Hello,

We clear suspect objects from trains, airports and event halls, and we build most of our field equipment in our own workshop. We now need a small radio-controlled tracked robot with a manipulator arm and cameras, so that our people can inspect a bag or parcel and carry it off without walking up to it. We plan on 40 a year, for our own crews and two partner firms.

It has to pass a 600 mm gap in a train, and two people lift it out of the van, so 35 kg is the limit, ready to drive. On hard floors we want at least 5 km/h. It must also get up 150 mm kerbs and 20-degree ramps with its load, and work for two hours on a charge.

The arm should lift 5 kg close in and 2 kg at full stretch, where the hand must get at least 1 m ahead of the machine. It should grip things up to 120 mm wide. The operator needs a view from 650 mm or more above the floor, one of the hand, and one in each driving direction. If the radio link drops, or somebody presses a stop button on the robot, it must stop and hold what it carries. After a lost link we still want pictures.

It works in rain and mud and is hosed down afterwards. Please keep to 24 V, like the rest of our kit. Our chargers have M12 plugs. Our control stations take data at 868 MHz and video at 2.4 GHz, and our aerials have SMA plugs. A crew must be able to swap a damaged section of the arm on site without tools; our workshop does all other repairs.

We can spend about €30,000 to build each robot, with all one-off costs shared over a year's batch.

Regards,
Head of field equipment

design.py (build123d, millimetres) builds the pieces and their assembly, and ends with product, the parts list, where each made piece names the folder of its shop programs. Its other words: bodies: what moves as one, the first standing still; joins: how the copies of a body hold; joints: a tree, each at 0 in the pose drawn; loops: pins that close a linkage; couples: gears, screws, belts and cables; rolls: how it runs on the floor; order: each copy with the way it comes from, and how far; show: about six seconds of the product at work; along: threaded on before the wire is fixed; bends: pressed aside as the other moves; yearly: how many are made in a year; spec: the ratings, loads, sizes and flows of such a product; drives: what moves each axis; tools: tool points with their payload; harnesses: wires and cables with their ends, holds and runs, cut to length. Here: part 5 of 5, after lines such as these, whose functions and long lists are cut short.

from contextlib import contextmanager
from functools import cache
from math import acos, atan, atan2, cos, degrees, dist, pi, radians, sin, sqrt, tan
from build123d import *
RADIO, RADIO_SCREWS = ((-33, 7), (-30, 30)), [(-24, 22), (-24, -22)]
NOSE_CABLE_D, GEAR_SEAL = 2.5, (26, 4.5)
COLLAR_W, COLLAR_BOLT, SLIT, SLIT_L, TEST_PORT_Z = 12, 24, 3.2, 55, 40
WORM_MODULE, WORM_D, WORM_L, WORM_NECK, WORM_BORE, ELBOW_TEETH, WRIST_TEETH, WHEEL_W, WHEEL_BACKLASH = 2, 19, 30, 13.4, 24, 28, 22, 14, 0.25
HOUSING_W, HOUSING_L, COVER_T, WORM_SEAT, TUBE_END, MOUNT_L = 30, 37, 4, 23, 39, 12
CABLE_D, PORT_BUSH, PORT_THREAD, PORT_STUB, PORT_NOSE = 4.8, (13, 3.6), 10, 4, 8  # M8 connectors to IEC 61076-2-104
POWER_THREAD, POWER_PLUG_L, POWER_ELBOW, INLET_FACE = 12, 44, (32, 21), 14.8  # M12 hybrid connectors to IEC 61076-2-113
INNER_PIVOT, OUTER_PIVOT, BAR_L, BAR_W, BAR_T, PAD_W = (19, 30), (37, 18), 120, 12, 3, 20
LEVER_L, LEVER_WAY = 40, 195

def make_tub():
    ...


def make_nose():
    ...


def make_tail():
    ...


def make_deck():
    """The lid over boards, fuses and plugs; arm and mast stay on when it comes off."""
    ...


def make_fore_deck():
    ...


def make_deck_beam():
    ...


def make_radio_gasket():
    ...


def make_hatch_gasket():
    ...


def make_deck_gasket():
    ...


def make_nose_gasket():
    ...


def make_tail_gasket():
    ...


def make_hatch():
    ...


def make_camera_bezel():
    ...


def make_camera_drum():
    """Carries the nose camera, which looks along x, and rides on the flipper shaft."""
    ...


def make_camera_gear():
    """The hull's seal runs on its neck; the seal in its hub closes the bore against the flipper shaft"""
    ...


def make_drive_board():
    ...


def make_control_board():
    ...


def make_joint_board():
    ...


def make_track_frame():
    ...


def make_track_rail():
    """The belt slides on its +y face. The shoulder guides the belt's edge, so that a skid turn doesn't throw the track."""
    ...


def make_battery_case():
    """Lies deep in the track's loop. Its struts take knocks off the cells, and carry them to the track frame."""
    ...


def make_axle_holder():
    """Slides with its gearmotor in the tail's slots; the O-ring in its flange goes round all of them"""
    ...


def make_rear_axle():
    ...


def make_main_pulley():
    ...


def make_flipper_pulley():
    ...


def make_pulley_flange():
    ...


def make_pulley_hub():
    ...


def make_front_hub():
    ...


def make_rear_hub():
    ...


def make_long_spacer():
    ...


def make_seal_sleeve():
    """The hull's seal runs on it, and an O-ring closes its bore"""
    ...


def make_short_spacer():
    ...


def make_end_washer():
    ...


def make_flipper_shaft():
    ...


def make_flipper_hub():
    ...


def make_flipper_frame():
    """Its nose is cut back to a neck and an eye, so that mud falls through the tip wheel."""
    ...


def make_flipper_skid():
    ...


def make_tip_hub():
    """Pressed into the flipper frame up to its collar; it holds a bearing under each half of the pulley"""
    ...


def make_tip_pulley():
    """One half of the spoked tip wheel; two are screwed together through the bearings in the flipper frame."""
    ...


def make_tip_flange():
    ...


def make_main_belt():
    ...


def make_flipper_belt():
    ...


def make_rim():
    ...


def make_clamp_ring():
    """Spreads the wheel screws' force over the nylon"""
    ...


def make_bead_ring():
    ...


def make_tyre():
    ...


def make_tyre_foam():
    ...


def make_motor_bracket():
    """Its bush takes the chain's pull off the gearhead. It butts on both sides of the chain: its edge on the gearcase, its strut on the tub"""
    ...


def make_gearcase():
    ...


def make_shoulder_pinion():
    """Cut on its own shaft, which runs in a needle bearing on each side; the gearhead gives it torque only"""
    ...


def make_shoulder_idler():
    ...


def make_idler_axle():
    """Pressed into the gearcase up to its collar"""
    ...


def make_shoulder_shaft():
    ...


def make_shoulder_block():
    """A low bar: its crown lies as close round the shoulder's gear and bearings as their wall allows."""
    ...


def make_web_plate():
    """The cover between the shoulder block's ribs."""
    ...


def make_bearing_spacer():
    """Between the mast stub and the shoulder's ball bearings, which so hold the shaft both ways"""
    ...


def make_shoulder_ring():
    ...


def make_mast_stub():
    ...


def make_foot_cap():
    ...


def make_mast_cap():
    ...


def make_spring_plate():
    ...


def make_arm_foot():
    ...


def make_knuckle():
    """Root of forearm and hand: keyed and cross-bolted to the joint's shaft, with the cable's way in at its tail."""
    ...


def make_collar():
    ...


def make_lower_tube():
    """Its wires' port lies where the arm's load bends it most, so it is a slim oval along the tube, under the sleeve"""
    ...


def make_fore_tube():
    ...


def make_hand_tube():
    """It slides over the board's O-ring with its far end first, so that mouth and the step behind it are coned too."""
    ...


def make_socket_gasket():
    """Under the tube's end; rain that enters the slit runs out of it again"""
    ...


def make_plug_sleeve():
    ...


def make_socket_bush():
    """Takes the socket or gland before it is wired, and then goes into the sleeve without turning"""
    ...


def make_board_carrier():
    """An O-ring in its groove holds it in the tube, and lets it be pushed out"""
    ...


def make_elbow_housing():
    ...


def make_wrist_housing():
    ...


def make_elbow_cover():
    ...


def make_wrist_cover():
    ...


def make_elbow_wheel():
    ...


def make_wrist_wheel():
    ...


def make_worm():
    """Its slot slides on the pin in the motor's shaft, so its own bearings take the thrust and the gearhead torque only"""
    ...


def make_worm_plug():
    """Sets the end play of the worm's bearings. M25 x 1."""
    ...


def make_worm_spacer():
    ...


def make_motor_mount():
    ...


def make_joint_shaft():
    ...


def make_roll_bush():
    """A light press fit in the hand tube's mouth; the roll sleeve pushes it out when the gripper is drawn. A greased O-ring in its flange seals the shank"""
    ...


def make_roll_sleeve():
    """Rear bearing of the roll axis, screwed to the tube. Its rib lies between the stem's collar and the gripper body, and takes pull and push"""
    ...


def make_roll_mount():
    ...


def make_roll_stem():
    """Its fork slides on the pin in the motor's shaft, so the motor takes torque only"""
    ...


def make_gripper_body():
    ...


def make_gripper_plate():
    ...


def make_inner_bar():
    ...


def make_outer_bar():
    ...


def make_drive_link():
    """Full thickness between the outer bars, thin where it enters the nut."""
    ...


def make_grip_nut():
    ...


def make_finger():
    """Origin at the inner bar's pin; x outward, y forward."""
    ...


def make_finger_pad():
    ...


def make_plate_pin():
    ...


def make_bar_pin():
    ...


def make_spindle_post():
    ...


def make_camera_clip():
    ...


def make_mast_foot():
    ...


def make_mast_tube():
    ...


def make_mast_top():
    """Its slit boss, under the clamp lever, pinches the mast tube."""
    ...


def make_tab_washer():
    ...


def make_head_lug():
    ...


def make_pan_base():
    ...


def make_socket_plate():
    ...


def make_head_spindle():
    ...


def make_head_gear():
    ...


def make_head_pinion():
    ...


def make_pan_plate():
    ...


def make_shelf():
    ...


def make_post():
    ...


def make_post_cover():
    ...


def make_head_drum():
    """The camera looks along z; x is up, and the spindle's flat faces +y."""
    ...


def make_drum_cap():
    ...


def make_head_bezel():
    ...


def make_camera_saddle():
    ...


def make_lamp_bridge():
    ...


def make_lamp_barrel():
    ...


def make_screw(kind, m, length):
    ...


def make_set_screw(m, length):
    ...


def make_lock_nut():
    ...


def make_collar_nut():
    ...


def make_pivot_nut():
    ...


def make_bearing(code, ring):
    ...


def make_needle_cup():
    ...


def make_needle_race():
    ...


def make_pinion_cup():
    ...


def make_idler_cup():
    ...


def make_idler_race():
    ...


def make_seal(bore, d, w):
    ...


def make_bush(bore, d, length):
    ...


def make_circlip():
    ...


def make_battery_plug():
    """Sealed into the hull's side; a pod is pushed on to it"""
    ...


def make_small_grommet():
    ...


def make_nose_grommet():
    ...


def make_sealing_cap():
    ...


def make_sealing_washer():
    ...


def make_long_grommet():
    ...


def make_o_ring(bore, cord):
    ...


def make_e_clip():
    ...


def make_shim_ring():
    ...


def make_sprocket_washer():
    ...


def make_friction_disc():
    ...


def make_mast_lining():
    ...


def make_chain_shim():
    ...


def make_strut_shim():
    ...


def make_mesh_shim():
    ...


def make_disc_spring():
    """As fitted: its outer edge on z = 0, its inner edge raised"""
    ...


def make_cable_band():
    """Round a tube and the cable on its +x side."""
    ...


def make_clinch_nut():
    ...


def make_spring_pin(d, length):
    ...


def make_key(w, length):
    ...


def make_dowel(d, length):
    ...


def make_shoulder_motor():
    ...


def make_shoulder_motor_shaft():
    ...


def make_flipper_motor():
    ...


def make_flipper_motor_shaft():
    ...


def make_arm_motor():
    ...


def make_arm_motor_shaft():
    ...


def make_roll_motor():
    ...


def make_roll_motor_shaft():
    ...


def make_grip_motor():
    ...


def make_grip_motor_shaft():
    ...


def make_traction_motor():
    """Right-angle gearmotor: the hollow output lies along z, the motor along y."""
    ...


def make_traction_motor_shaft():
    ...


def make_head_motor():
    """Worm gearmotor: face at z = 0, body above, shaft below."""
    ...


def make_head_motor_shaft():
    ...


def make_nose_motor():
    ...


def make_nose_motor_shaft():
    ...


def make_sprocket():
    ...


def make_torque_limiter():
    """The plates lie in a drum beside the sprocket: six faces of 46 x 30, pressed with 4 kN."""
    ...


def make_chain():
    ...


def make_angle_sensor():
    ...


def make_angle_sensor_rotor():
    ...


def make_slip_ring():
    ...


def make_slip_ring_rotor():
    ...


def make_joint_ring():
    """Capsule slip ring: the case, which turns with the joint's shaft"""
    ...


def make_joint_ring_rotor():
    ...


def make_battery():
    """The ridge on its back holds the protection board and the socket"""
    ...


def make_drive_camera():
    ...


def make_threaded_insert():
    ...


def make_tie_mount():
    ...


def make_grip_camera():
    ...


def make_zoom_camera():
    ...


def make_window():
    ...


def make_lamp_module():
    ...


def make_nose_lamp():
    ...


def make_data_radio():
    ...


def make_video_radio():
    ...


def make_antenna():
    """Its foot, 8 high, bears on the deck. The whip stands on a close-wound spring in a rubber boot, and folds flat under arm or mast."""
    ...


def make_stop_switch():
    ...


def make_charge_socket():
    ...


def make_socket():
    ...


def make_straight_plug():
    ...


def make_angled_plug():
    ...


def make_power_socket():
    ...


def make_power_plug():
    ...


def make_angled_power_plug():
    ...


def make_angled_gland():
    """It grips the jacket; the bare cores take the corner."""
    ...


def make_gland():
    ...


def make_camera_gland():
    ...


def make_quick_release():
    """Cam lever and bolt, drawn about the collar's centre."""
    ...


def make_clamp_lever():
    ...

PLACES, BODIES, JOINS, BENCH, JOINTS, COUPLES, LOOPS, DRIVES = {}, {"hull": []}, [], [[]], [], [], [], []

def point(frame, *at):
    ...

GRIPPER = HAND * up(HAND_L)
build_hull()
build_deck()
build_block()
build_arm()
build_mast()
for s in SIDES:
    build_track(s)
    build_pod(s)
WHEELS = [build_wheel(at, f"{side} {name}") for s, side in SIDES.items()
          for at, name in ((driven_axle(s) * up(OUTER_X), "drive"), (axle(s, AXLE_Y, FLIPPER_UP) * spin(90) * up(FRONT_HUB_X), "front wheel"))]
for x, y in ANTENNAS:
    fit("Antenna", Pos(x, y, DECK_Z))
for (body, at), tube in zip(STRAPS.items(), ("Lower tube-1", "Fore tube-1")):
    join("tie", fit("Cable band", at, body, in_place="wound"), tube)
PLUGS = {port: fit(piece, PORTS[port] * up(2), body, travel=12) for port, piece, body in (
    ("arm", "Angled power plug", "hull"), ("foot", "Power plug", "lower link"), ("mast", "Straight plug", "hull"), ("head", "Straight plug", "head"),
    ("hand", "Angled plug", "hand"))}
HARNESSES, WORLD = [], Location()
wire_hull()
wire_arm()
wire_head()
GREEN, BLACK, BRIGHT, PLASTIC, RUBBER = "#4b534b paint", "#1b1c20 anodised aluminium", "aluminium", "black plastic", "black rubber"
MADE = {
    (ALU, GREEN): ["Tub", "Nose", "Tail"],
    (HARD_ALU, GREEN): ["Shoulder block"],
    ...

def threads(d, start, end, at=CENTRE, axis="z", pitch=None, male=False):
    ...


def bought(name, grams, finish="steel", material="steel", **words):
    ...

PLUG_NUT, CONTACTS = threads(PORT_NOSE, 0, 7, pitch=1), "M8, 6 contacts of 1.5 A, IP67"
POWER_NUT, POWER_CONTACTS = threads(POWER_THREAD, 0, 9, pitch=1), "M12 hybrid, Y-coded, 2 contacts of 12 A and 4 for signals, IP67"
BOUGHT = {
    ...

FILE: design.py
    "Data radio": bought("data radio modem 868 MHz, 5 V 2 W, SMA socket", 55, BRIGHT, "aluminium",
                         threads=threads(3, 0, -7, RADIO_SCREWS) + threads(6.35, 3, 10, pitch=0.706, male=True)),
    "Video radio": bought("video transmitter 2.4 GHz, 5 V 4 W, SMA socket", 55, BRIGHT, "aluminium",
                          threads=threads(3, 0, -7, RADIO_SCREWS) + threads(6.35, 3, 10, pitch=0.706, male=True)),
    "Antenna": bought("rubber whip antenna on a spring foot, SMA plug", 12, RUBBER, "rubber", threads=threads(6.35, 0, 7, pitch=0.706)),
    "Stop switch": bought("latching mushroom stop button M12, normally closed, 24 V 2 A, IP67", 14, "stainless steel", threads=threads(12, 0, -6, pitch=1, male=True)),
    "Charge socket": bought("charging socket M12 with cap, 24 V 4 A, IP67", 14, PLASTIC, "brass", threads=threads(12, 0, -6, pitch=1, male=True)),
    "Socket": bought(f"round panel socket, {CONTACTS}", 6, "nickel", "brass",
                     threads=threads(PORT_THREAD, 0, -PORT_STUB, pitch=0.5, male=True) + threads(PORT_NOSE, 2, 9, pitch=1, male=True)),
    "Straight plug": bought(f"round cable plug, straight, {CONTACTS}", 10, PLASTIC, "brass", threads=PLUG_NUT),
    "Angled plug": bought(f"round cable plug, angled, {CONTACTS}", 12, "nickel", "brass", threads=PLUG_NUT),
    "Power socket": bought(f"round panel socket with potted leads, {POWER_CONTACTS}", 14, "nickel", "brass",
                           threads=threads(POWER_THREAD, 0, -PORT_STUB, pitch=1, male=True) + threads(POWER_THREAD, 2, 11, pitch=1, male=True)),
    "Power plug": bought(f"round cable plug, straight, {POWER_CONTACTS}", 20, PLASTIC, "brass", threads=POWER_NUT),
    "Angled power plug": bought(f"round cable plug, angled, {POWER_CONTACTS}", 22, PLASTIC, "brass", threads=POWER_NUT),
    "Angled gland": bought("angled cable gland M10 x 0.5, nickel-plated", 10, "nickel", "brass", threads=threads(PORT_THREAD, 0, -PORT_STUB, pitch=0.5, male=True)),
    "Gland": bought("cable gland M8 x 1", 5, PLASTIC, "brass", threads=threads(8, 0, -6, pitch=1, male=True)),
    "Camera gland": bought("cable gland M8 x 1, nickel-plated", 5, "nickel", "brass", threads=threads(8, 0, -6, pitch=1, male=True)),
    "Cable band": bought("hook-and-loop cable strap, 5 wide", 0.5, PLASTIC, "fabric"),
    "Threaded insert": bought("knurled heat-set insert M3 x 5.7", 0.5, "brass", "brass", threads=threads(3, 5.7, 0)),
    "Tie mount": bought("self-adhesive cable tie mount 12 x 12", 1, "white plastic", "PA6"),
    "Small grommet": bought("rubber sealing grommet 4.5 x 2, 9 long", 0.2, RUBBER, "rubber"),
    "Nose grommet": bought("rubber sealing grommet 4.5 x 2.5, 9 long", 0.2, RUBBER, "rubber"),
    "Sealing cap": bought("rubber sealing grommet for a bore of 25, hole 6.4", 2, RUBBER, "rubber NBR"),
    "Sealing washer": bought("bonded sealing washer M4, 7 x 1", 0.2),
    "Long grommet": bought("rubber sealing grommet 4.5 x 2, 12.5 long", 0.3, RUBBER, "rubber"),
    "Friction disc": bought("friction disc of brake lining, 28 x 6.2 x 1", 1, "dark grey plastic", "phenolic laminate"),
    "Mast lining": bought("friction disc of brake lining, 36 x 20.2 x 1", 1, "dark grey plastic", "phenolic laminate"),
    "Shim ring": bought("shim ring 20 x 25 x 0.5", 0.6),
    **dict.fromkeys(("Bearing 7901 outer", "Bearing 7901 inner"), bought("angular contact ball bearing 7901 A5, 12 x 24 x 6", 5.5)),
    **dict.fromkeys(("Bearing HK3012 outer", "Bearing HK3012 inner"), bought("drawn cup needle roller bearing HK3012 with inner ring LR 25x30x12.5", 21)),
    **dict.fromkeys(("Bearing HK1516 outer", "Bearing HK1516 inner"), bought("drawn cup needle roller bearing HK1516 with inner ring IR 12x15x16", 11.5)),
    "Bearing HMK1512": bought("drawn cup needle roller bearing HMK1512, 15 x 22 x 12", 13),
    "Quick release": bought("quick-release cam lever with bolt M5", 18, "black paint", threads=threads(5, 0, -15.5, [(-COLLAR_BOLT, 0)], "x", male=True)),
    "Clamp lever": bought(f"flat adjustable clamping lever {LEVER_L}, M6 x 32", 42, "#d5d8dc paint", "zinc", threads=threads(6, -20, -32, male=True)),
    "Circlip": bought("circlip DIN 471 15 x 1", 1, flexible=True),
    "Lock nut": {"bought": "ISO10511 M4"},
    "Collar nut": {"bought": "ISO7040 M5", "finish": "stainless steel"},
    "Pivot nut": {"bought": "ISO4032 M6"},
    "Clinch nut": {"bought": "CLINCH M4"},
    "E-clip": {"bought": "DIN6799 3.2"},
}

def standard(piece):
    """Entry of a screw, bearing, pin, key, seal or bush, from its name."""
    kind, size = piece.split()[0], piece.split()[-1]
    numbers = [float(n) for n in size.split("x")] if kind in ("Key", "Dowel", "Spring") else None
    if kind == "Bearing":
        return {"bought": f"BEARING {piece.split()[1]}"}
    if kind == "Key":
        return bought(f"parallel key DIN 6885 A {numbers[0]:g}x{size}", round(numbers[0] ** 2 * numbers[1] * 0.0075, 1))
    if kind == "Seal":
        return bought(f"radial shaft seal {size} NBR", 4, RUBBER, "rubber NBR")
    if kind == "Bush":
        return bought(f"plain bearing bush {size}", 8, "bronze", "bronze")
    if kind == "O-ring":
        return {"bought": f"ORING {size}", "material": "rubber NBR"}
    if kind in ("Dowel", "Spring"):
        name, density = {"Dowel": ("hardened dowel pin ISO 8734", 0.006), "Spring": ("slotted spring pin ISO 8752", 0.004)}[kind]
        return bought(f"{name} {size}", round(numbers[0] ** 2 * numbers[1] * density, 1))
    norm = {"Cap": "ISO4762", "Button": "ISO7380", "Flat": "ISO10642", "Set": "ISO4026"}[kind]
    return {"bought": f"{norm} {size}", "finish": "stainless steel"}


PIECES = {piece: {"folder": piece.lower().replace(" ", "_"), "material": material, "finish": finish} for (material, finish), names in MADE.items() for piece in names}
PIECES |= {piece: BOUGHT.get(piece) or standard(piece) for piece in PLACES if piece not in PIECES}
PIECES["Worm plug"]["threads"] = threads(WORM_BORE + 1, 2.5, 10, pitch=1, male=True)
for piece in ("Elbow housing", "Wrist housing"):
    PIECES[piece]["threads"] = threads(WORM_BORE + 1, HOUSING_L, WORM_SEAT + 7, pitch=1)


def copies(piece, shape):
    return [shape.moved(at) for at in PLACES[piece]]


if __name__ == "__main__":
    assembly = Compound(children=[
        *copies("Tub", make_tub()),  # Tub
        *copies("Small grommet", make_small_grommet()),  # Small grommet
        *copies("Nose grommet", make_nose_grommet()),  # Nose grommet
        *copies("Battery plug", make_battery_plug()),  # Battery plug
        *copies("Flat screw M3x12", make_screw("Flat", 3, 12)),  # Flat screw M3x12
        *copies("Tie mount", make_tie_mount()),  # Tie mount
        *copies("Dowel 4x12", make_dowel(4, 12)),  # Dowel 4x12
        *copies("Nose gasket", make_nose_gasket()),  # Nose gasket
        *copies("Nose", make_nose()),  # Nose
        *copies("Seal 25x32x4", make_seal(25, 32, 4)),  # Seal 25x32x4
        *copies("Seal 20x32x4", make_seal(20, 32, 4)),  # Seal 20x32x4
        *copies("Camera gear", make_camera_gear()),  # Camera gear
        *copies("Seal 20x26x4", make_seal(20, GEAR_SEAL[0] + 0.08, 4)),  # Seal 20x26x4
        *copies("Angle sensor", make_angle_sensor()),  # Angle sensor
        *copies("Angle sensor rotor", make_angle_sensor_rotor()),  # Angle sensor rotor
        *copies("Flat screw M3x20", make_screw("Flat", 3, 20)),  # Flat screw M3x20
        *copies("Nose motor", make_nose_motor()),  # Nose motor
        *copies("Nose motor shaft", make_nose_motor_shaft()),  # Nose motor shaft
        *copies("Head pinion", make_head_pinion()),  # Head pinion
        *copies("Set screw M3x4", make_set_screw(3, 4)),  # Set screw M3x4
        *copies("Camera drum", make_camera_drum()),  # Camera drum
        *copies("Threaded insert", make_threaded_insert()),  # Threaded insert
        *copies("Set screw M3x16", make_set_screw(3, 16)),  # Set screw M3x16
        *copies("Torque limiter", make_torque_limiter()),  # Torque limiter
        *copies("Flipper shaft", make_flipper_shaft()),  # Flipper shaft
        *copies("Spring pin 6x32", make_spring_pin(6, 32)),  # Spring pin 6x32
        *copies("Bearing 6904 outer", make_bearing("6904", "outer")),  # Bearing 6904 outer
        *copies("Bearing 6904 inner", make_bearing("6904", "inner")),  # Bearing 6904 inner
        *copies("Seal 25x37x4", make_seal(25, 37, 4)),  # Seal 25x37x4
        *copies("Cap screw M4x16", make_screw("Cap", 4, 16)),  # Cap screw M4x16
        *copies("Tail gasket", make_tail_gasket()),  # Tail gasket
        *copies("Tail", make_tail()),  # Tail
        *copies("Camera bezel", make_camera_bezel()),  # Camera bezel
        *copies("Drive camera", make_drive_camera()),  # Drive camera
        *copies("Stop switch", make_stop_switch()),  # Stop switch
        *copies("Charge socket", make_charge_socket()),  # Charge socket
        *copies("Traction motor", make_traction_motor()),  # Traction motor
        *copies("Traction motor shaft", make_traction_motor_shaft()),  # Traction motor shaft
        *copies("Motor bracket", make_motor_bracket()),  # Motor bracket
        *copies("Bush 22x28x12", make_bush(22, 28, 12)),  # Bush 22x28x12
        *copies("Chain shim", make_chain_shim()),  # Chain shim
        *copies("Strut shim", make_strut_shim()),  # Strut shim
        *copies("Flipper motor", make_flipper_motor()),  # Flipper motor
        *copies("Flipper motor shaft", make_flipper_motor_shaft()),  # Flipper motor shaft
        *copies("Flat screw M4x20", make_screw("Flat", 4, 20)),  # Flat screw M4x20
        *copies("Sprocket", make_sprocket()),  # Sprocket
        *copies("Sprocket washer", make_sprocket_washer()),  # Sprocket washer
        *copies("Button screw M4x10", make_screw("Button", 4, 10)),  # Button screw M4x10
        *copies("O-ring 8x1", make_o_ring(8, 1)),  # O-ring 8x1
        *copies("Chain", make_chain()),  # Chain
        *copies("Gearcase", make_gearcase()),  # Gearcase
        *copies("Bearing HMK1512", make_pinion_cup()),  # Bearing HMK1512
        *copies("Shoulder motor", make_shoulder_motor()),  # Shoulder motor
        *copies("Shoulder motor shaft", make_shoulder_motor_shaft()),  # Shoulder motor shaft
        *copies("Shoulder pinion", make_shoulder_pinion()),  # Shoulder pinion
        *copies("Cap screw M5x65", make_screw("Cap", 5, 65)),  # Cap screw M5x65
        *copies("Shoulder idler", make_shoulder_idler()),  # Shoulder idler
        *copies("Bearing HK1516 outer", make_idler_cup()),  # Bearing HK1516 outer
        *copies("Bearing HK1516 inner", make_idler_race()),  # Bearing HK1516 inner
        *copies("Idler axle", make_idler_axle()),  # Idler axle
        *copies("Mesh shim", make_mesh_shim()),  # Mesh shim
        *copies("Flat screw M4x12", make_screw("Flat", 4, 12)),  # Flat screw M4x12
        *copies("Drive board", make_drive_board()),  # Drive board
        *copies("Control board", make_control_board()),  # Control board
        *copies("Button screw M3x6", make_screw("Button", 3, 6)),  # Button screw M3x6
        *copies("Track frame", make_track_frame()),  # Track frame
        *copies("Track rail", make_track_rail()),  # Track rail
        *copies("Button screw M4x20", make_screw("Button", 4, 20)),  # Button screw M4x20
        *copies("Button screw M4x12", make_screw("Button", 4, 12)),  # Button screw M4x12
        *copies("Battery case", make_battery_case()),  # Battery case
        *copies("Battery", make_battery()),  # Battery
        *copies("Axle holder", make_axle_holder()),  # Axle holder
        *copies("Bearing 6002 outer", make_bearing("6002", "outer")),  # Bearing 6002 outer
        *copies("Bearing 6002 inner", make_bearing("6002", "inner")),  # Bearing 6002 inner
        *copies("Rear axle", make_rear_axle()),  # Rear axle
        *copies("Circlip", make_circlip()),  # Circlip
        *copies("Key 4x32", make_key(4, 32)),  # Key 4x32
        *copies("Key 5x18", make_key(5, 18)),  # Key 5x18
        *copies("O-ring 61x2", make_o_ring(61, 2)),  # O-ring 61x2
        *copies("Sealing washer", make_sealing_washer()),  # Sealing washer
        *copies("Cap screw M4x25", make_screw("Cap", 4, 25)),  # Cap screw M4x25
        *copies("Nose lamp", make_nose_lamp()),  # Nose lamp
        *copies("Button screw M2.5x8", make_screw("Button", 2.5, 8)),  # Button screw M2.5x8
        *copies("Deck beam", make_deck_beam()),  # Deck beam
        *copies("Deck gasket", make_deck_gasket()),  # Deck gasket
        *copies("Fore deck", make_fore_deck()),  # Fore deck
        *copies("Clinch nut", make_clinch_nut()),  # Clinch nut
        *copies("Flat screw M3x8", make_screw("Flat", 3, 8)),  # Flat screw M3x8
        *copies("Deck", make_deck()),  # Deck
        *copies("Radio gasket", make_radio_gasket()),  # Radio gasket
        *copies("Data radio", make_data_radio()),  # Data radio
        *copies("Video radio", make_video_radio()),  # Video radio
        *copies("Power socket", make_power_socket()),  # Power socket
        *copies("Socket", make_socket()),  # Socket
        *copies("Hatch gasket", make_hatch_gasket()),  # Hatch gasket
        *copies("Hatch", make_hatch()),  # Hatch
        *copies("Button screw M3x8", make_screw("Button", 3, 8)),  # Button screw M3x8
        *copies("Shoulder block", make_shoulder_block()),  # Shoulder block
        *copies("Bearing 6804 outer", make_bearing("6804", "outer")),  # Bearing 6804 outer
        *copies("Bearing 6804 inner", make_bearing("6804", "inner")),  # Bearing 6804 inner
        *copies("Shoulder shaft", make_shoulder_shaft()),  # Shoulder shaft
        *copies("Bearing HK3012 outer", make_needle_cup()),  # Bearing HK3012 outer
        *copies("Bearing HK3012 inner", make_needle_race()),  # Bearing HK3012 inner
        *copies("End washer", make_end_washer()),  # End washer
        *copies("Flat screw M6x16", make_screw("Flat", 6, 16)),  # Flat screw M6x16
        *copies("Shoulder ring", make_shoulder_ring()),  # Shoulder ring
        *copies("Key 6x28", make_key(6, 28)),  # Key 6x28
        *copies("Bearing spacer", make_bearing_spacer()),  # Bearing spacer
        *copies("Mast stub", make_mast_stub()),  # Mast stub
        *copies("Dowel 3x10", make_dowel(3, 10)),  # Dowel 3x10
        *copies("Mast lining", make_mast_lining()),  # Mast lining
        *copies("Button screw M5x16", make_screw("Button", 5, 16)),  # Button screw M5x16
        *copies("Button screw M3x3", make_screw("Button", 3, 3)),  # Button screw M3x3
        *copies("Button screw M3x4", make_screw("Button", 3, 4)),  # Button screw M3x4
        *copies("Button screw M4x14", make_screw("Button", 4, 14)),  # Button screw M4x14
        *copies("Web plate", make_web_plate()),  # Web plate
        *copies("Arm foot", make_arm_foot()),  # Arm foot
        *copies("Socket gasket", make_socket_gasket()),  # Socket gasket
        *copies("Collar", make_collar()),  # Collar
        *copies("Quick release", make_quick_release()),  # Quick release
        *copies("Collar nut", make_collar_nut()),  # Collar nut
        *copies("Foot cap", make_foot_cap()),  # Foot cap
        *copies("Flat screw M6x20", make_screw("Flat", 6, 20)),  # Flat screw M6x20
        *copies("Arm motor", make_arm_motor()),  # Arm motor
        *copies("Arm motor shaft", make_arm_motor_shaft()),  # Arm motor shaft
        *copies("Motor mount", make_motor_mount()),  # Motor mount
        *copies("Cap screw M2.5x10", make_screw("Cap", 2.5, 10)),  # Cap screw M2.5x10
        *copies("Worm spacer", make_worm_spacer()),  # Worm spacer
        *copies("Worm", make_worm()),  # Worm
        *copies("Bearing 7901 outer", make_bearing("7901", "outer")),  # Bearing 7901 outer
        *copies("Bearing 7901 inner", make_bearing("7901", "inner")),  # Bearing 7901 inner
        *copies("Spring pin 3x12", make_spring_pin(3, 12)),  # Spring pin 3x12
        *copies("Board carrier", make_board_carrier()),  # Board carrier
        *copies("Joint board", make_joint_board()),  # Joint board
        *copies("O-ring 23.5x2", make_o_ring(23.5, 2)),  # O-ring 23.5x2
        *copies("Lower tube", make_lower_tube()),  # Lower tube
        *copies("Plug sleeve", make_plug_sleeve()),  # Plug sleeve
        *copies("Socket bush", make_socket_bush()),  # Socket bush
        *copies("Angled gland", make_angled_gland()),  # Angled gland
        *copies("Key 3x20", make_key(3, 20)),  # Key 3x20
        *copies("Elbow housing", make_elbow_housing()),  # Elbow housing
        *copies("Bearing 6903 outer", make_bearing("6903", "outer")),  # Bearing 6903 outer
        *copies("Bearing 6903 inner", make_bearing("6903", "inner")),  # Bearing 6903 inner
        *copies("Joint shaft", make_joint_shaft()),  # Joint shaft
        *copies("Elbow wheel", make_elbow_wheel()),  # Elbow wheel
        *copies("Elbow cover", make_elbow_cover()),  # Elbow cover
        *copies("Cap screw M2x6", make_screw("Cap", 2, 6)),  # Cap screw M2x6
        *copies("Seal 17x25x3", make_seal(17, 25, 3)),  # Seal 17x25x3
        *copies("Joint ring", make_joint_ring()),  # Joint ring
        *copies("Joint ring rotor", make_joint_ring_rotor()),  # Joint ring rotor
        *copies("Sealing cap", make_sealing_cap()),  # Sealing cap
        *copies("Worm plug", make_worm_plug()),  # Worm plug
        *copies("Set screw M3x3", make_set_screw(3, 3)),  # Set screw M3x3
        *copies("Key 5x28", make_key(5, 28)),  # Key 5x28
        *copies("Knuckle", make_knuckle()),  # Knuckle
        *copies("Gland", make_gland()),  # Gland
        *copies("Cap screw M5x14", make_screw("Cap", 5, 14)),  # Cap screw M5x14
        *copies("Fore tube", make_fore_tube()),  # Fore tube
        *copies("Wrist housing", make_wrist_housing()),  # Wrist housing
        *copies("Wrist wheel", make_wrist_wheel()),  # Wrist wheel
        *copies("Wrist cover", make_wrist_cover()),  # Wrist cover
        *copies("Roll motor", make_roll_motor()),  # Roll motor
        *copies("Roll motor shaft", make_roll_motor_shaft()),  # Roll motor shaft
        *copies("Roll mount", make_roll_mount()),  # Roll mount
        *copies("Spring pin 2.5x10", make_spring_pin(2.5, 10)),  # Spring pin 2.5x10
        *copies("Roll stem", make_roll_stem()),  # Roll stem
        *copies("Slip ring", make_slip_ring()),  # Slip ring
        *copies("Slip ring rotor", make_slip_ring_rotor()),  # Slip ring rotor
        *copies("Roll sleeve", make_roll_sleeve()),  # Roll sleeve
        *copies("Grip motor", make_grip_motor()),  # Grip motor
        *copies("Grip motor shaft", make_grip_motor_shaft()),  # Grip motor shaft
        *copies("Gripper body", make_gripper_body()),  # Gripper body
        *copies("Roll bush", make_roll_bush()),  # Roll bush
        *copies("O-ring 25x1", make_o_ring(25, 1)),  # O-ring 25x1
        *copies("Spring pin 2.5x24", make_spring_pin(2.5, 24)),  # Spring pin 2.5x24
        *copies("Grip nut", make_grip_nut()),  # Grip nut
        *copies("Spindle post", make_spindle_post()),  # Spindle post
        *copies("Finger", make_finger()),  # Finger
        *copies("Finger pad", make_finger_pad()),  # Finger pad
        *copies("Drive link", make_drive_link()),  # Drive link
        *copies("Inner bar", make_inner_bar()),  # Inner bar
        *copies("Bar pin", make_bar_pin()),  # Bar pin
        *copies("E-clip", make_e_clip()),  # E-clip
        *copies("Outer bar", make_outer_bar()),  # Outer bar
        *copies("Dowel 4x16", make_dowel(4, 16)),  # Dowel 4x16
        *copies("Gripper plate", make_gripper_plate()),  # Gripper plate
        *copies("Plate pin", make_plate_pin()),  # Plate pin
        *copies("Hand tube", make_hand_tube()),  # Hand tube
        *copies("Grip camera", make_grip_camera()),  # Grip camera
        *copies("Camera gland", make_camera_gland()),  # Camera gland
        *copies("Camera clip", make_camera_clip()),  # Camera clip
        *copies("Button screw M3x10", make_screw("Button", 3, 10)),  # Button screw M3x10
        *copies("Cap screw M3x12", make_screw("Cap", 3, 12)),  # Cap screw M3x12
        *copies("Mast foot", make_mast_foot()),  # Mast foot
        *copies("Mast tube", make_mast_tube()),  # Mast tube
        *copies("Mast top", make_mast_top()),  # Mast top
        *copies("Cap screw M5x20", make_screw("Cap", 5, 20)),  # Cap screw M5x20
        *copies("Friction disc", make_friction_disc()),  # Friction disc
        *copies("Cap screw M5x16", make_screw("Cap", 5, 16)),  # Cap screw M5x16
        *copies("Mast cap", make_mast_cap()),  # Mast cap
        *copies("Disc spring", make_disc_spring()),  # Disc spring
        *copies("Spring plate", make_spring_plate()),  # Spring plate
        *copies("Flat screw M6x25", make_screw("Flat", 6, 25)),  # Flat screw M6x25
        *copies("Pan base", make_pan_base()),  # Pan base
        *copies("Socket plate", make_socket_plate()),  # Socket plate
        *copies("Head spindle", make_head_spindle()),  # Head spindle
        *copies("Pan plate", make_pan_plate()),  # Pan plate
        *copies("Bearing 6802 outer", make_bearing("6802", "outer")),  # Bearing 6802 outer
        *copies("Bearing 6802 inner", make_bearing("6802", "inner")),  # Bearing 6802 inner
        *copies("Key 3x8", make_key(3, 8)),  # Key 3x8
        *copies("Head gear", make_head_gear()),  # Head gear
        *copies("Head motor", make_head_motor()),  # Head motor
        *copies("Head motor shaft", make_head_motor_shaft()),  # Head motor shaft
        *copies("Cap screw M2.5x12", make_screw("Cap", 2.5, 12)),  # Cap screw M2.5x12
        *copies("Head drum", make_head_drum()),  # Head drum
        *copies("Lamp bridge", make_lamp_bridge()),  # Lamp bridge
        *copies("Cap screw M3x10", make_screw("Cap", 3, 10)),  # Cap screw M3x10
        *copies("Lamp barrel", make_lamp_barrel()),  # Lamp barrel
        *copies("Long grommet", make_long_grommet()),  # Long grommet
        *copies("Lamp module", make_lamp_module()),  # Lamp module
        *copies("Camera saddle", make_camera_saddle()),  # Camera saddle
        *copies("Zoom camera", make_zoom_camera()),  # Zoom camera
        *copies("Button screw M3x25", make_screw("Button", 3, 25)),  # Button screw M3x25
        *copies("Head bezel", make_head_bezel()),  # Head bezel
        *copies("Window", make_window()),  # Window
        *copies("Drum cap", make_drum_cap()),  # Drum cap
        *copies("Post", make_post()),  # Post
        *copies("Shelf", make_shelf()),  # Shelf
        *copies("Flat screw M3x10", make_screw("Flat", 3, 10)),  # Flat screw M3x10
        *copies("Post cover", make_post_cover()),  # Post cover
        *copies("Head lug", make_head_lug()),  # Head lug
        *copies("Pivot nut", make_pivot_nut()),  # Pivot nut
        *copies("Tab washer", make_tab_washer()),  # Tab washer
        *copies("Clamp lever", make_clamp_lever()),  # Clamp lever
        *copies("Seal sleeve", make_seal_sleeve()),  # Seal sleeve
        *copies("O-ring 20x1.5", make_o_ring(20, 1.5)),  # O-ring 20x1.5
        *copies("Rear hub", make_rear_hub()),  # Rear hub
        *copies("Main pulley", make_main_pulley()),  # Main pulley
        *copies("Pulley flange", make_pulley_flange()),  # Pulley flange
        *copies("Button screw M4x40", make_screw("Button", 4, 40)),  # Button screw M4x40
        *copies("Long spacer", make_long_spacer()),  # Long spacer
        *copies("Pulley hub", make_pulley_hub()),  # Pulley hub
        *copies("Flipper pulley", make_flipper_pulley()),  # Flipper pulley
        *copies("Button screw M4x45", make_screw("Button", 4, 45)),  # Button screw M4x45
        *copies("Main belt", make_main_belt()),  # Main belt
        *copies("Cap screw M4x5", make_screw("Cap", 4, 5)),  # Cap screw M4x5
        *copies("Key 6x22", make_key(6, 22)),  # Key 6x22
        *copies("Flipper frame", make_flipper_frame()),  # Flipper frame
        *copies("Flipper hub", make_flipper_hub()),  # Flipper hub
        *copies("Flipper skid", make_flipper_skid()),  # Flipper skid
        *copies("Button screw M4x22", make_screw("Button", 4, 22)),  # Button screw M4x22
        *copies("Lock nut", make_lock_nut()),  # Lock nut
        *copies("Tip hub", make_tip_hub()),  # Tip hub
        *copies("Tip pulley", make_tip_pulley()),  # Tip pulley
        *copies("Tip flange", make_tip_flange()),  # Tip flange
        *copies("Flat screw M3x25", make_screw("Flat", 3, 25)),  # Flat screw M3x25
        *copies("Flipper belt", make_flipper_belt()),  # Flipper belt
        *copies("Front hub", make_front_hub()),  # Front hub
        *copies("Short spacer", make_short_spacer()),  # Short spacer
        *copies("Shim ring", make_shim_ring()),  # Shim ring
        *copies("Rim", make_rim()),  # Rim
        *copies("Tyre foam", make_tyre_foam()),  # Tyre foam
        *copies("Tyre", make_tyre()),  # Tyre
        *copies("Bead ring", make_bead_ring()),  # Bead ring
        *copies("Clamp ring", make_clamp_ring()),  # Clamp ring
        *copies("Antenna", make_antenna()),  # Antenna
        *copies("Cable band", make_cable_band()),  # Cable band
        *copies("Power plug", make_power_plug()),  # Power plug
        *copies("Angled power plug", make_angled_power_plug()),  # Angled power plug
        *copies("Angled plug", make_angled_plug()),  # Angled plug
        *copies("Straight plug", make_straight_plug()),  # Straight plug
    ])

product = {
    "name": "Tracked EOD robot with arm",
    "yearly": 40,
    "pieces": PIECES,
    "bodies": BODIES,
    "joins": JOINS,
    "joints": JOINTS,
    "couples": COUPLES,
    "loops": LOOPS,
    "drives": DRIVES,
    # rated for 5 kg close in and 2 kg at full stretch, with the flippers down
    "tools": [{"on": "Gripper body-1", "at": point(GRIPPER, 0, 0, INNER_PIVOT[1] + BAR_L + 25), "payload_kg": 5}],
    "rolls": {"along": [0, 1, 0], "wheels": WHEELS},
    # arm and mast fold the whips over on their spring feet when they are laid back
    "bends": [["Antenna-1", "Lower tube-1"], ["Antenna-1", "Plug sleeve-1"], ["Antenna-2", "Mast tube-1"]],
    "order": BENCH[0],
    "harnesses": HARNESSES,
    "spec": {"grams": 27500, "size": [540, None, None], "volts": 24, "run_hours": 2},
    # the model is drawn with flippers up and arm out, which the controller doesn't allow; the first move lowers them, and they stay down
    "show": [{"move": {"roll": 250, "flippers": -24, "pan": 60}, "seconds": 1.3},
             {"move": {"flippers": -24, "pan": -15, "tilt": -25, "nose camera": -10, "shoulder": -32, "elbow": 5, "wrist": 15, "jaws": -12}, "seconds": 1.6},
             {"move": {"jaws": 8}, "seconds": 0.8},
             {"move": {"shoulder": 20, "elbow": 10, "wrist": -10, "tilt": 25, "nose camera": 30, "gripper roll": 90}, "seconds": 1.6},
             {"move": {"roll": 0, "flippers": -24, "pan": 170, "gripper roll": 0}, "seconds": 1.3}],
}
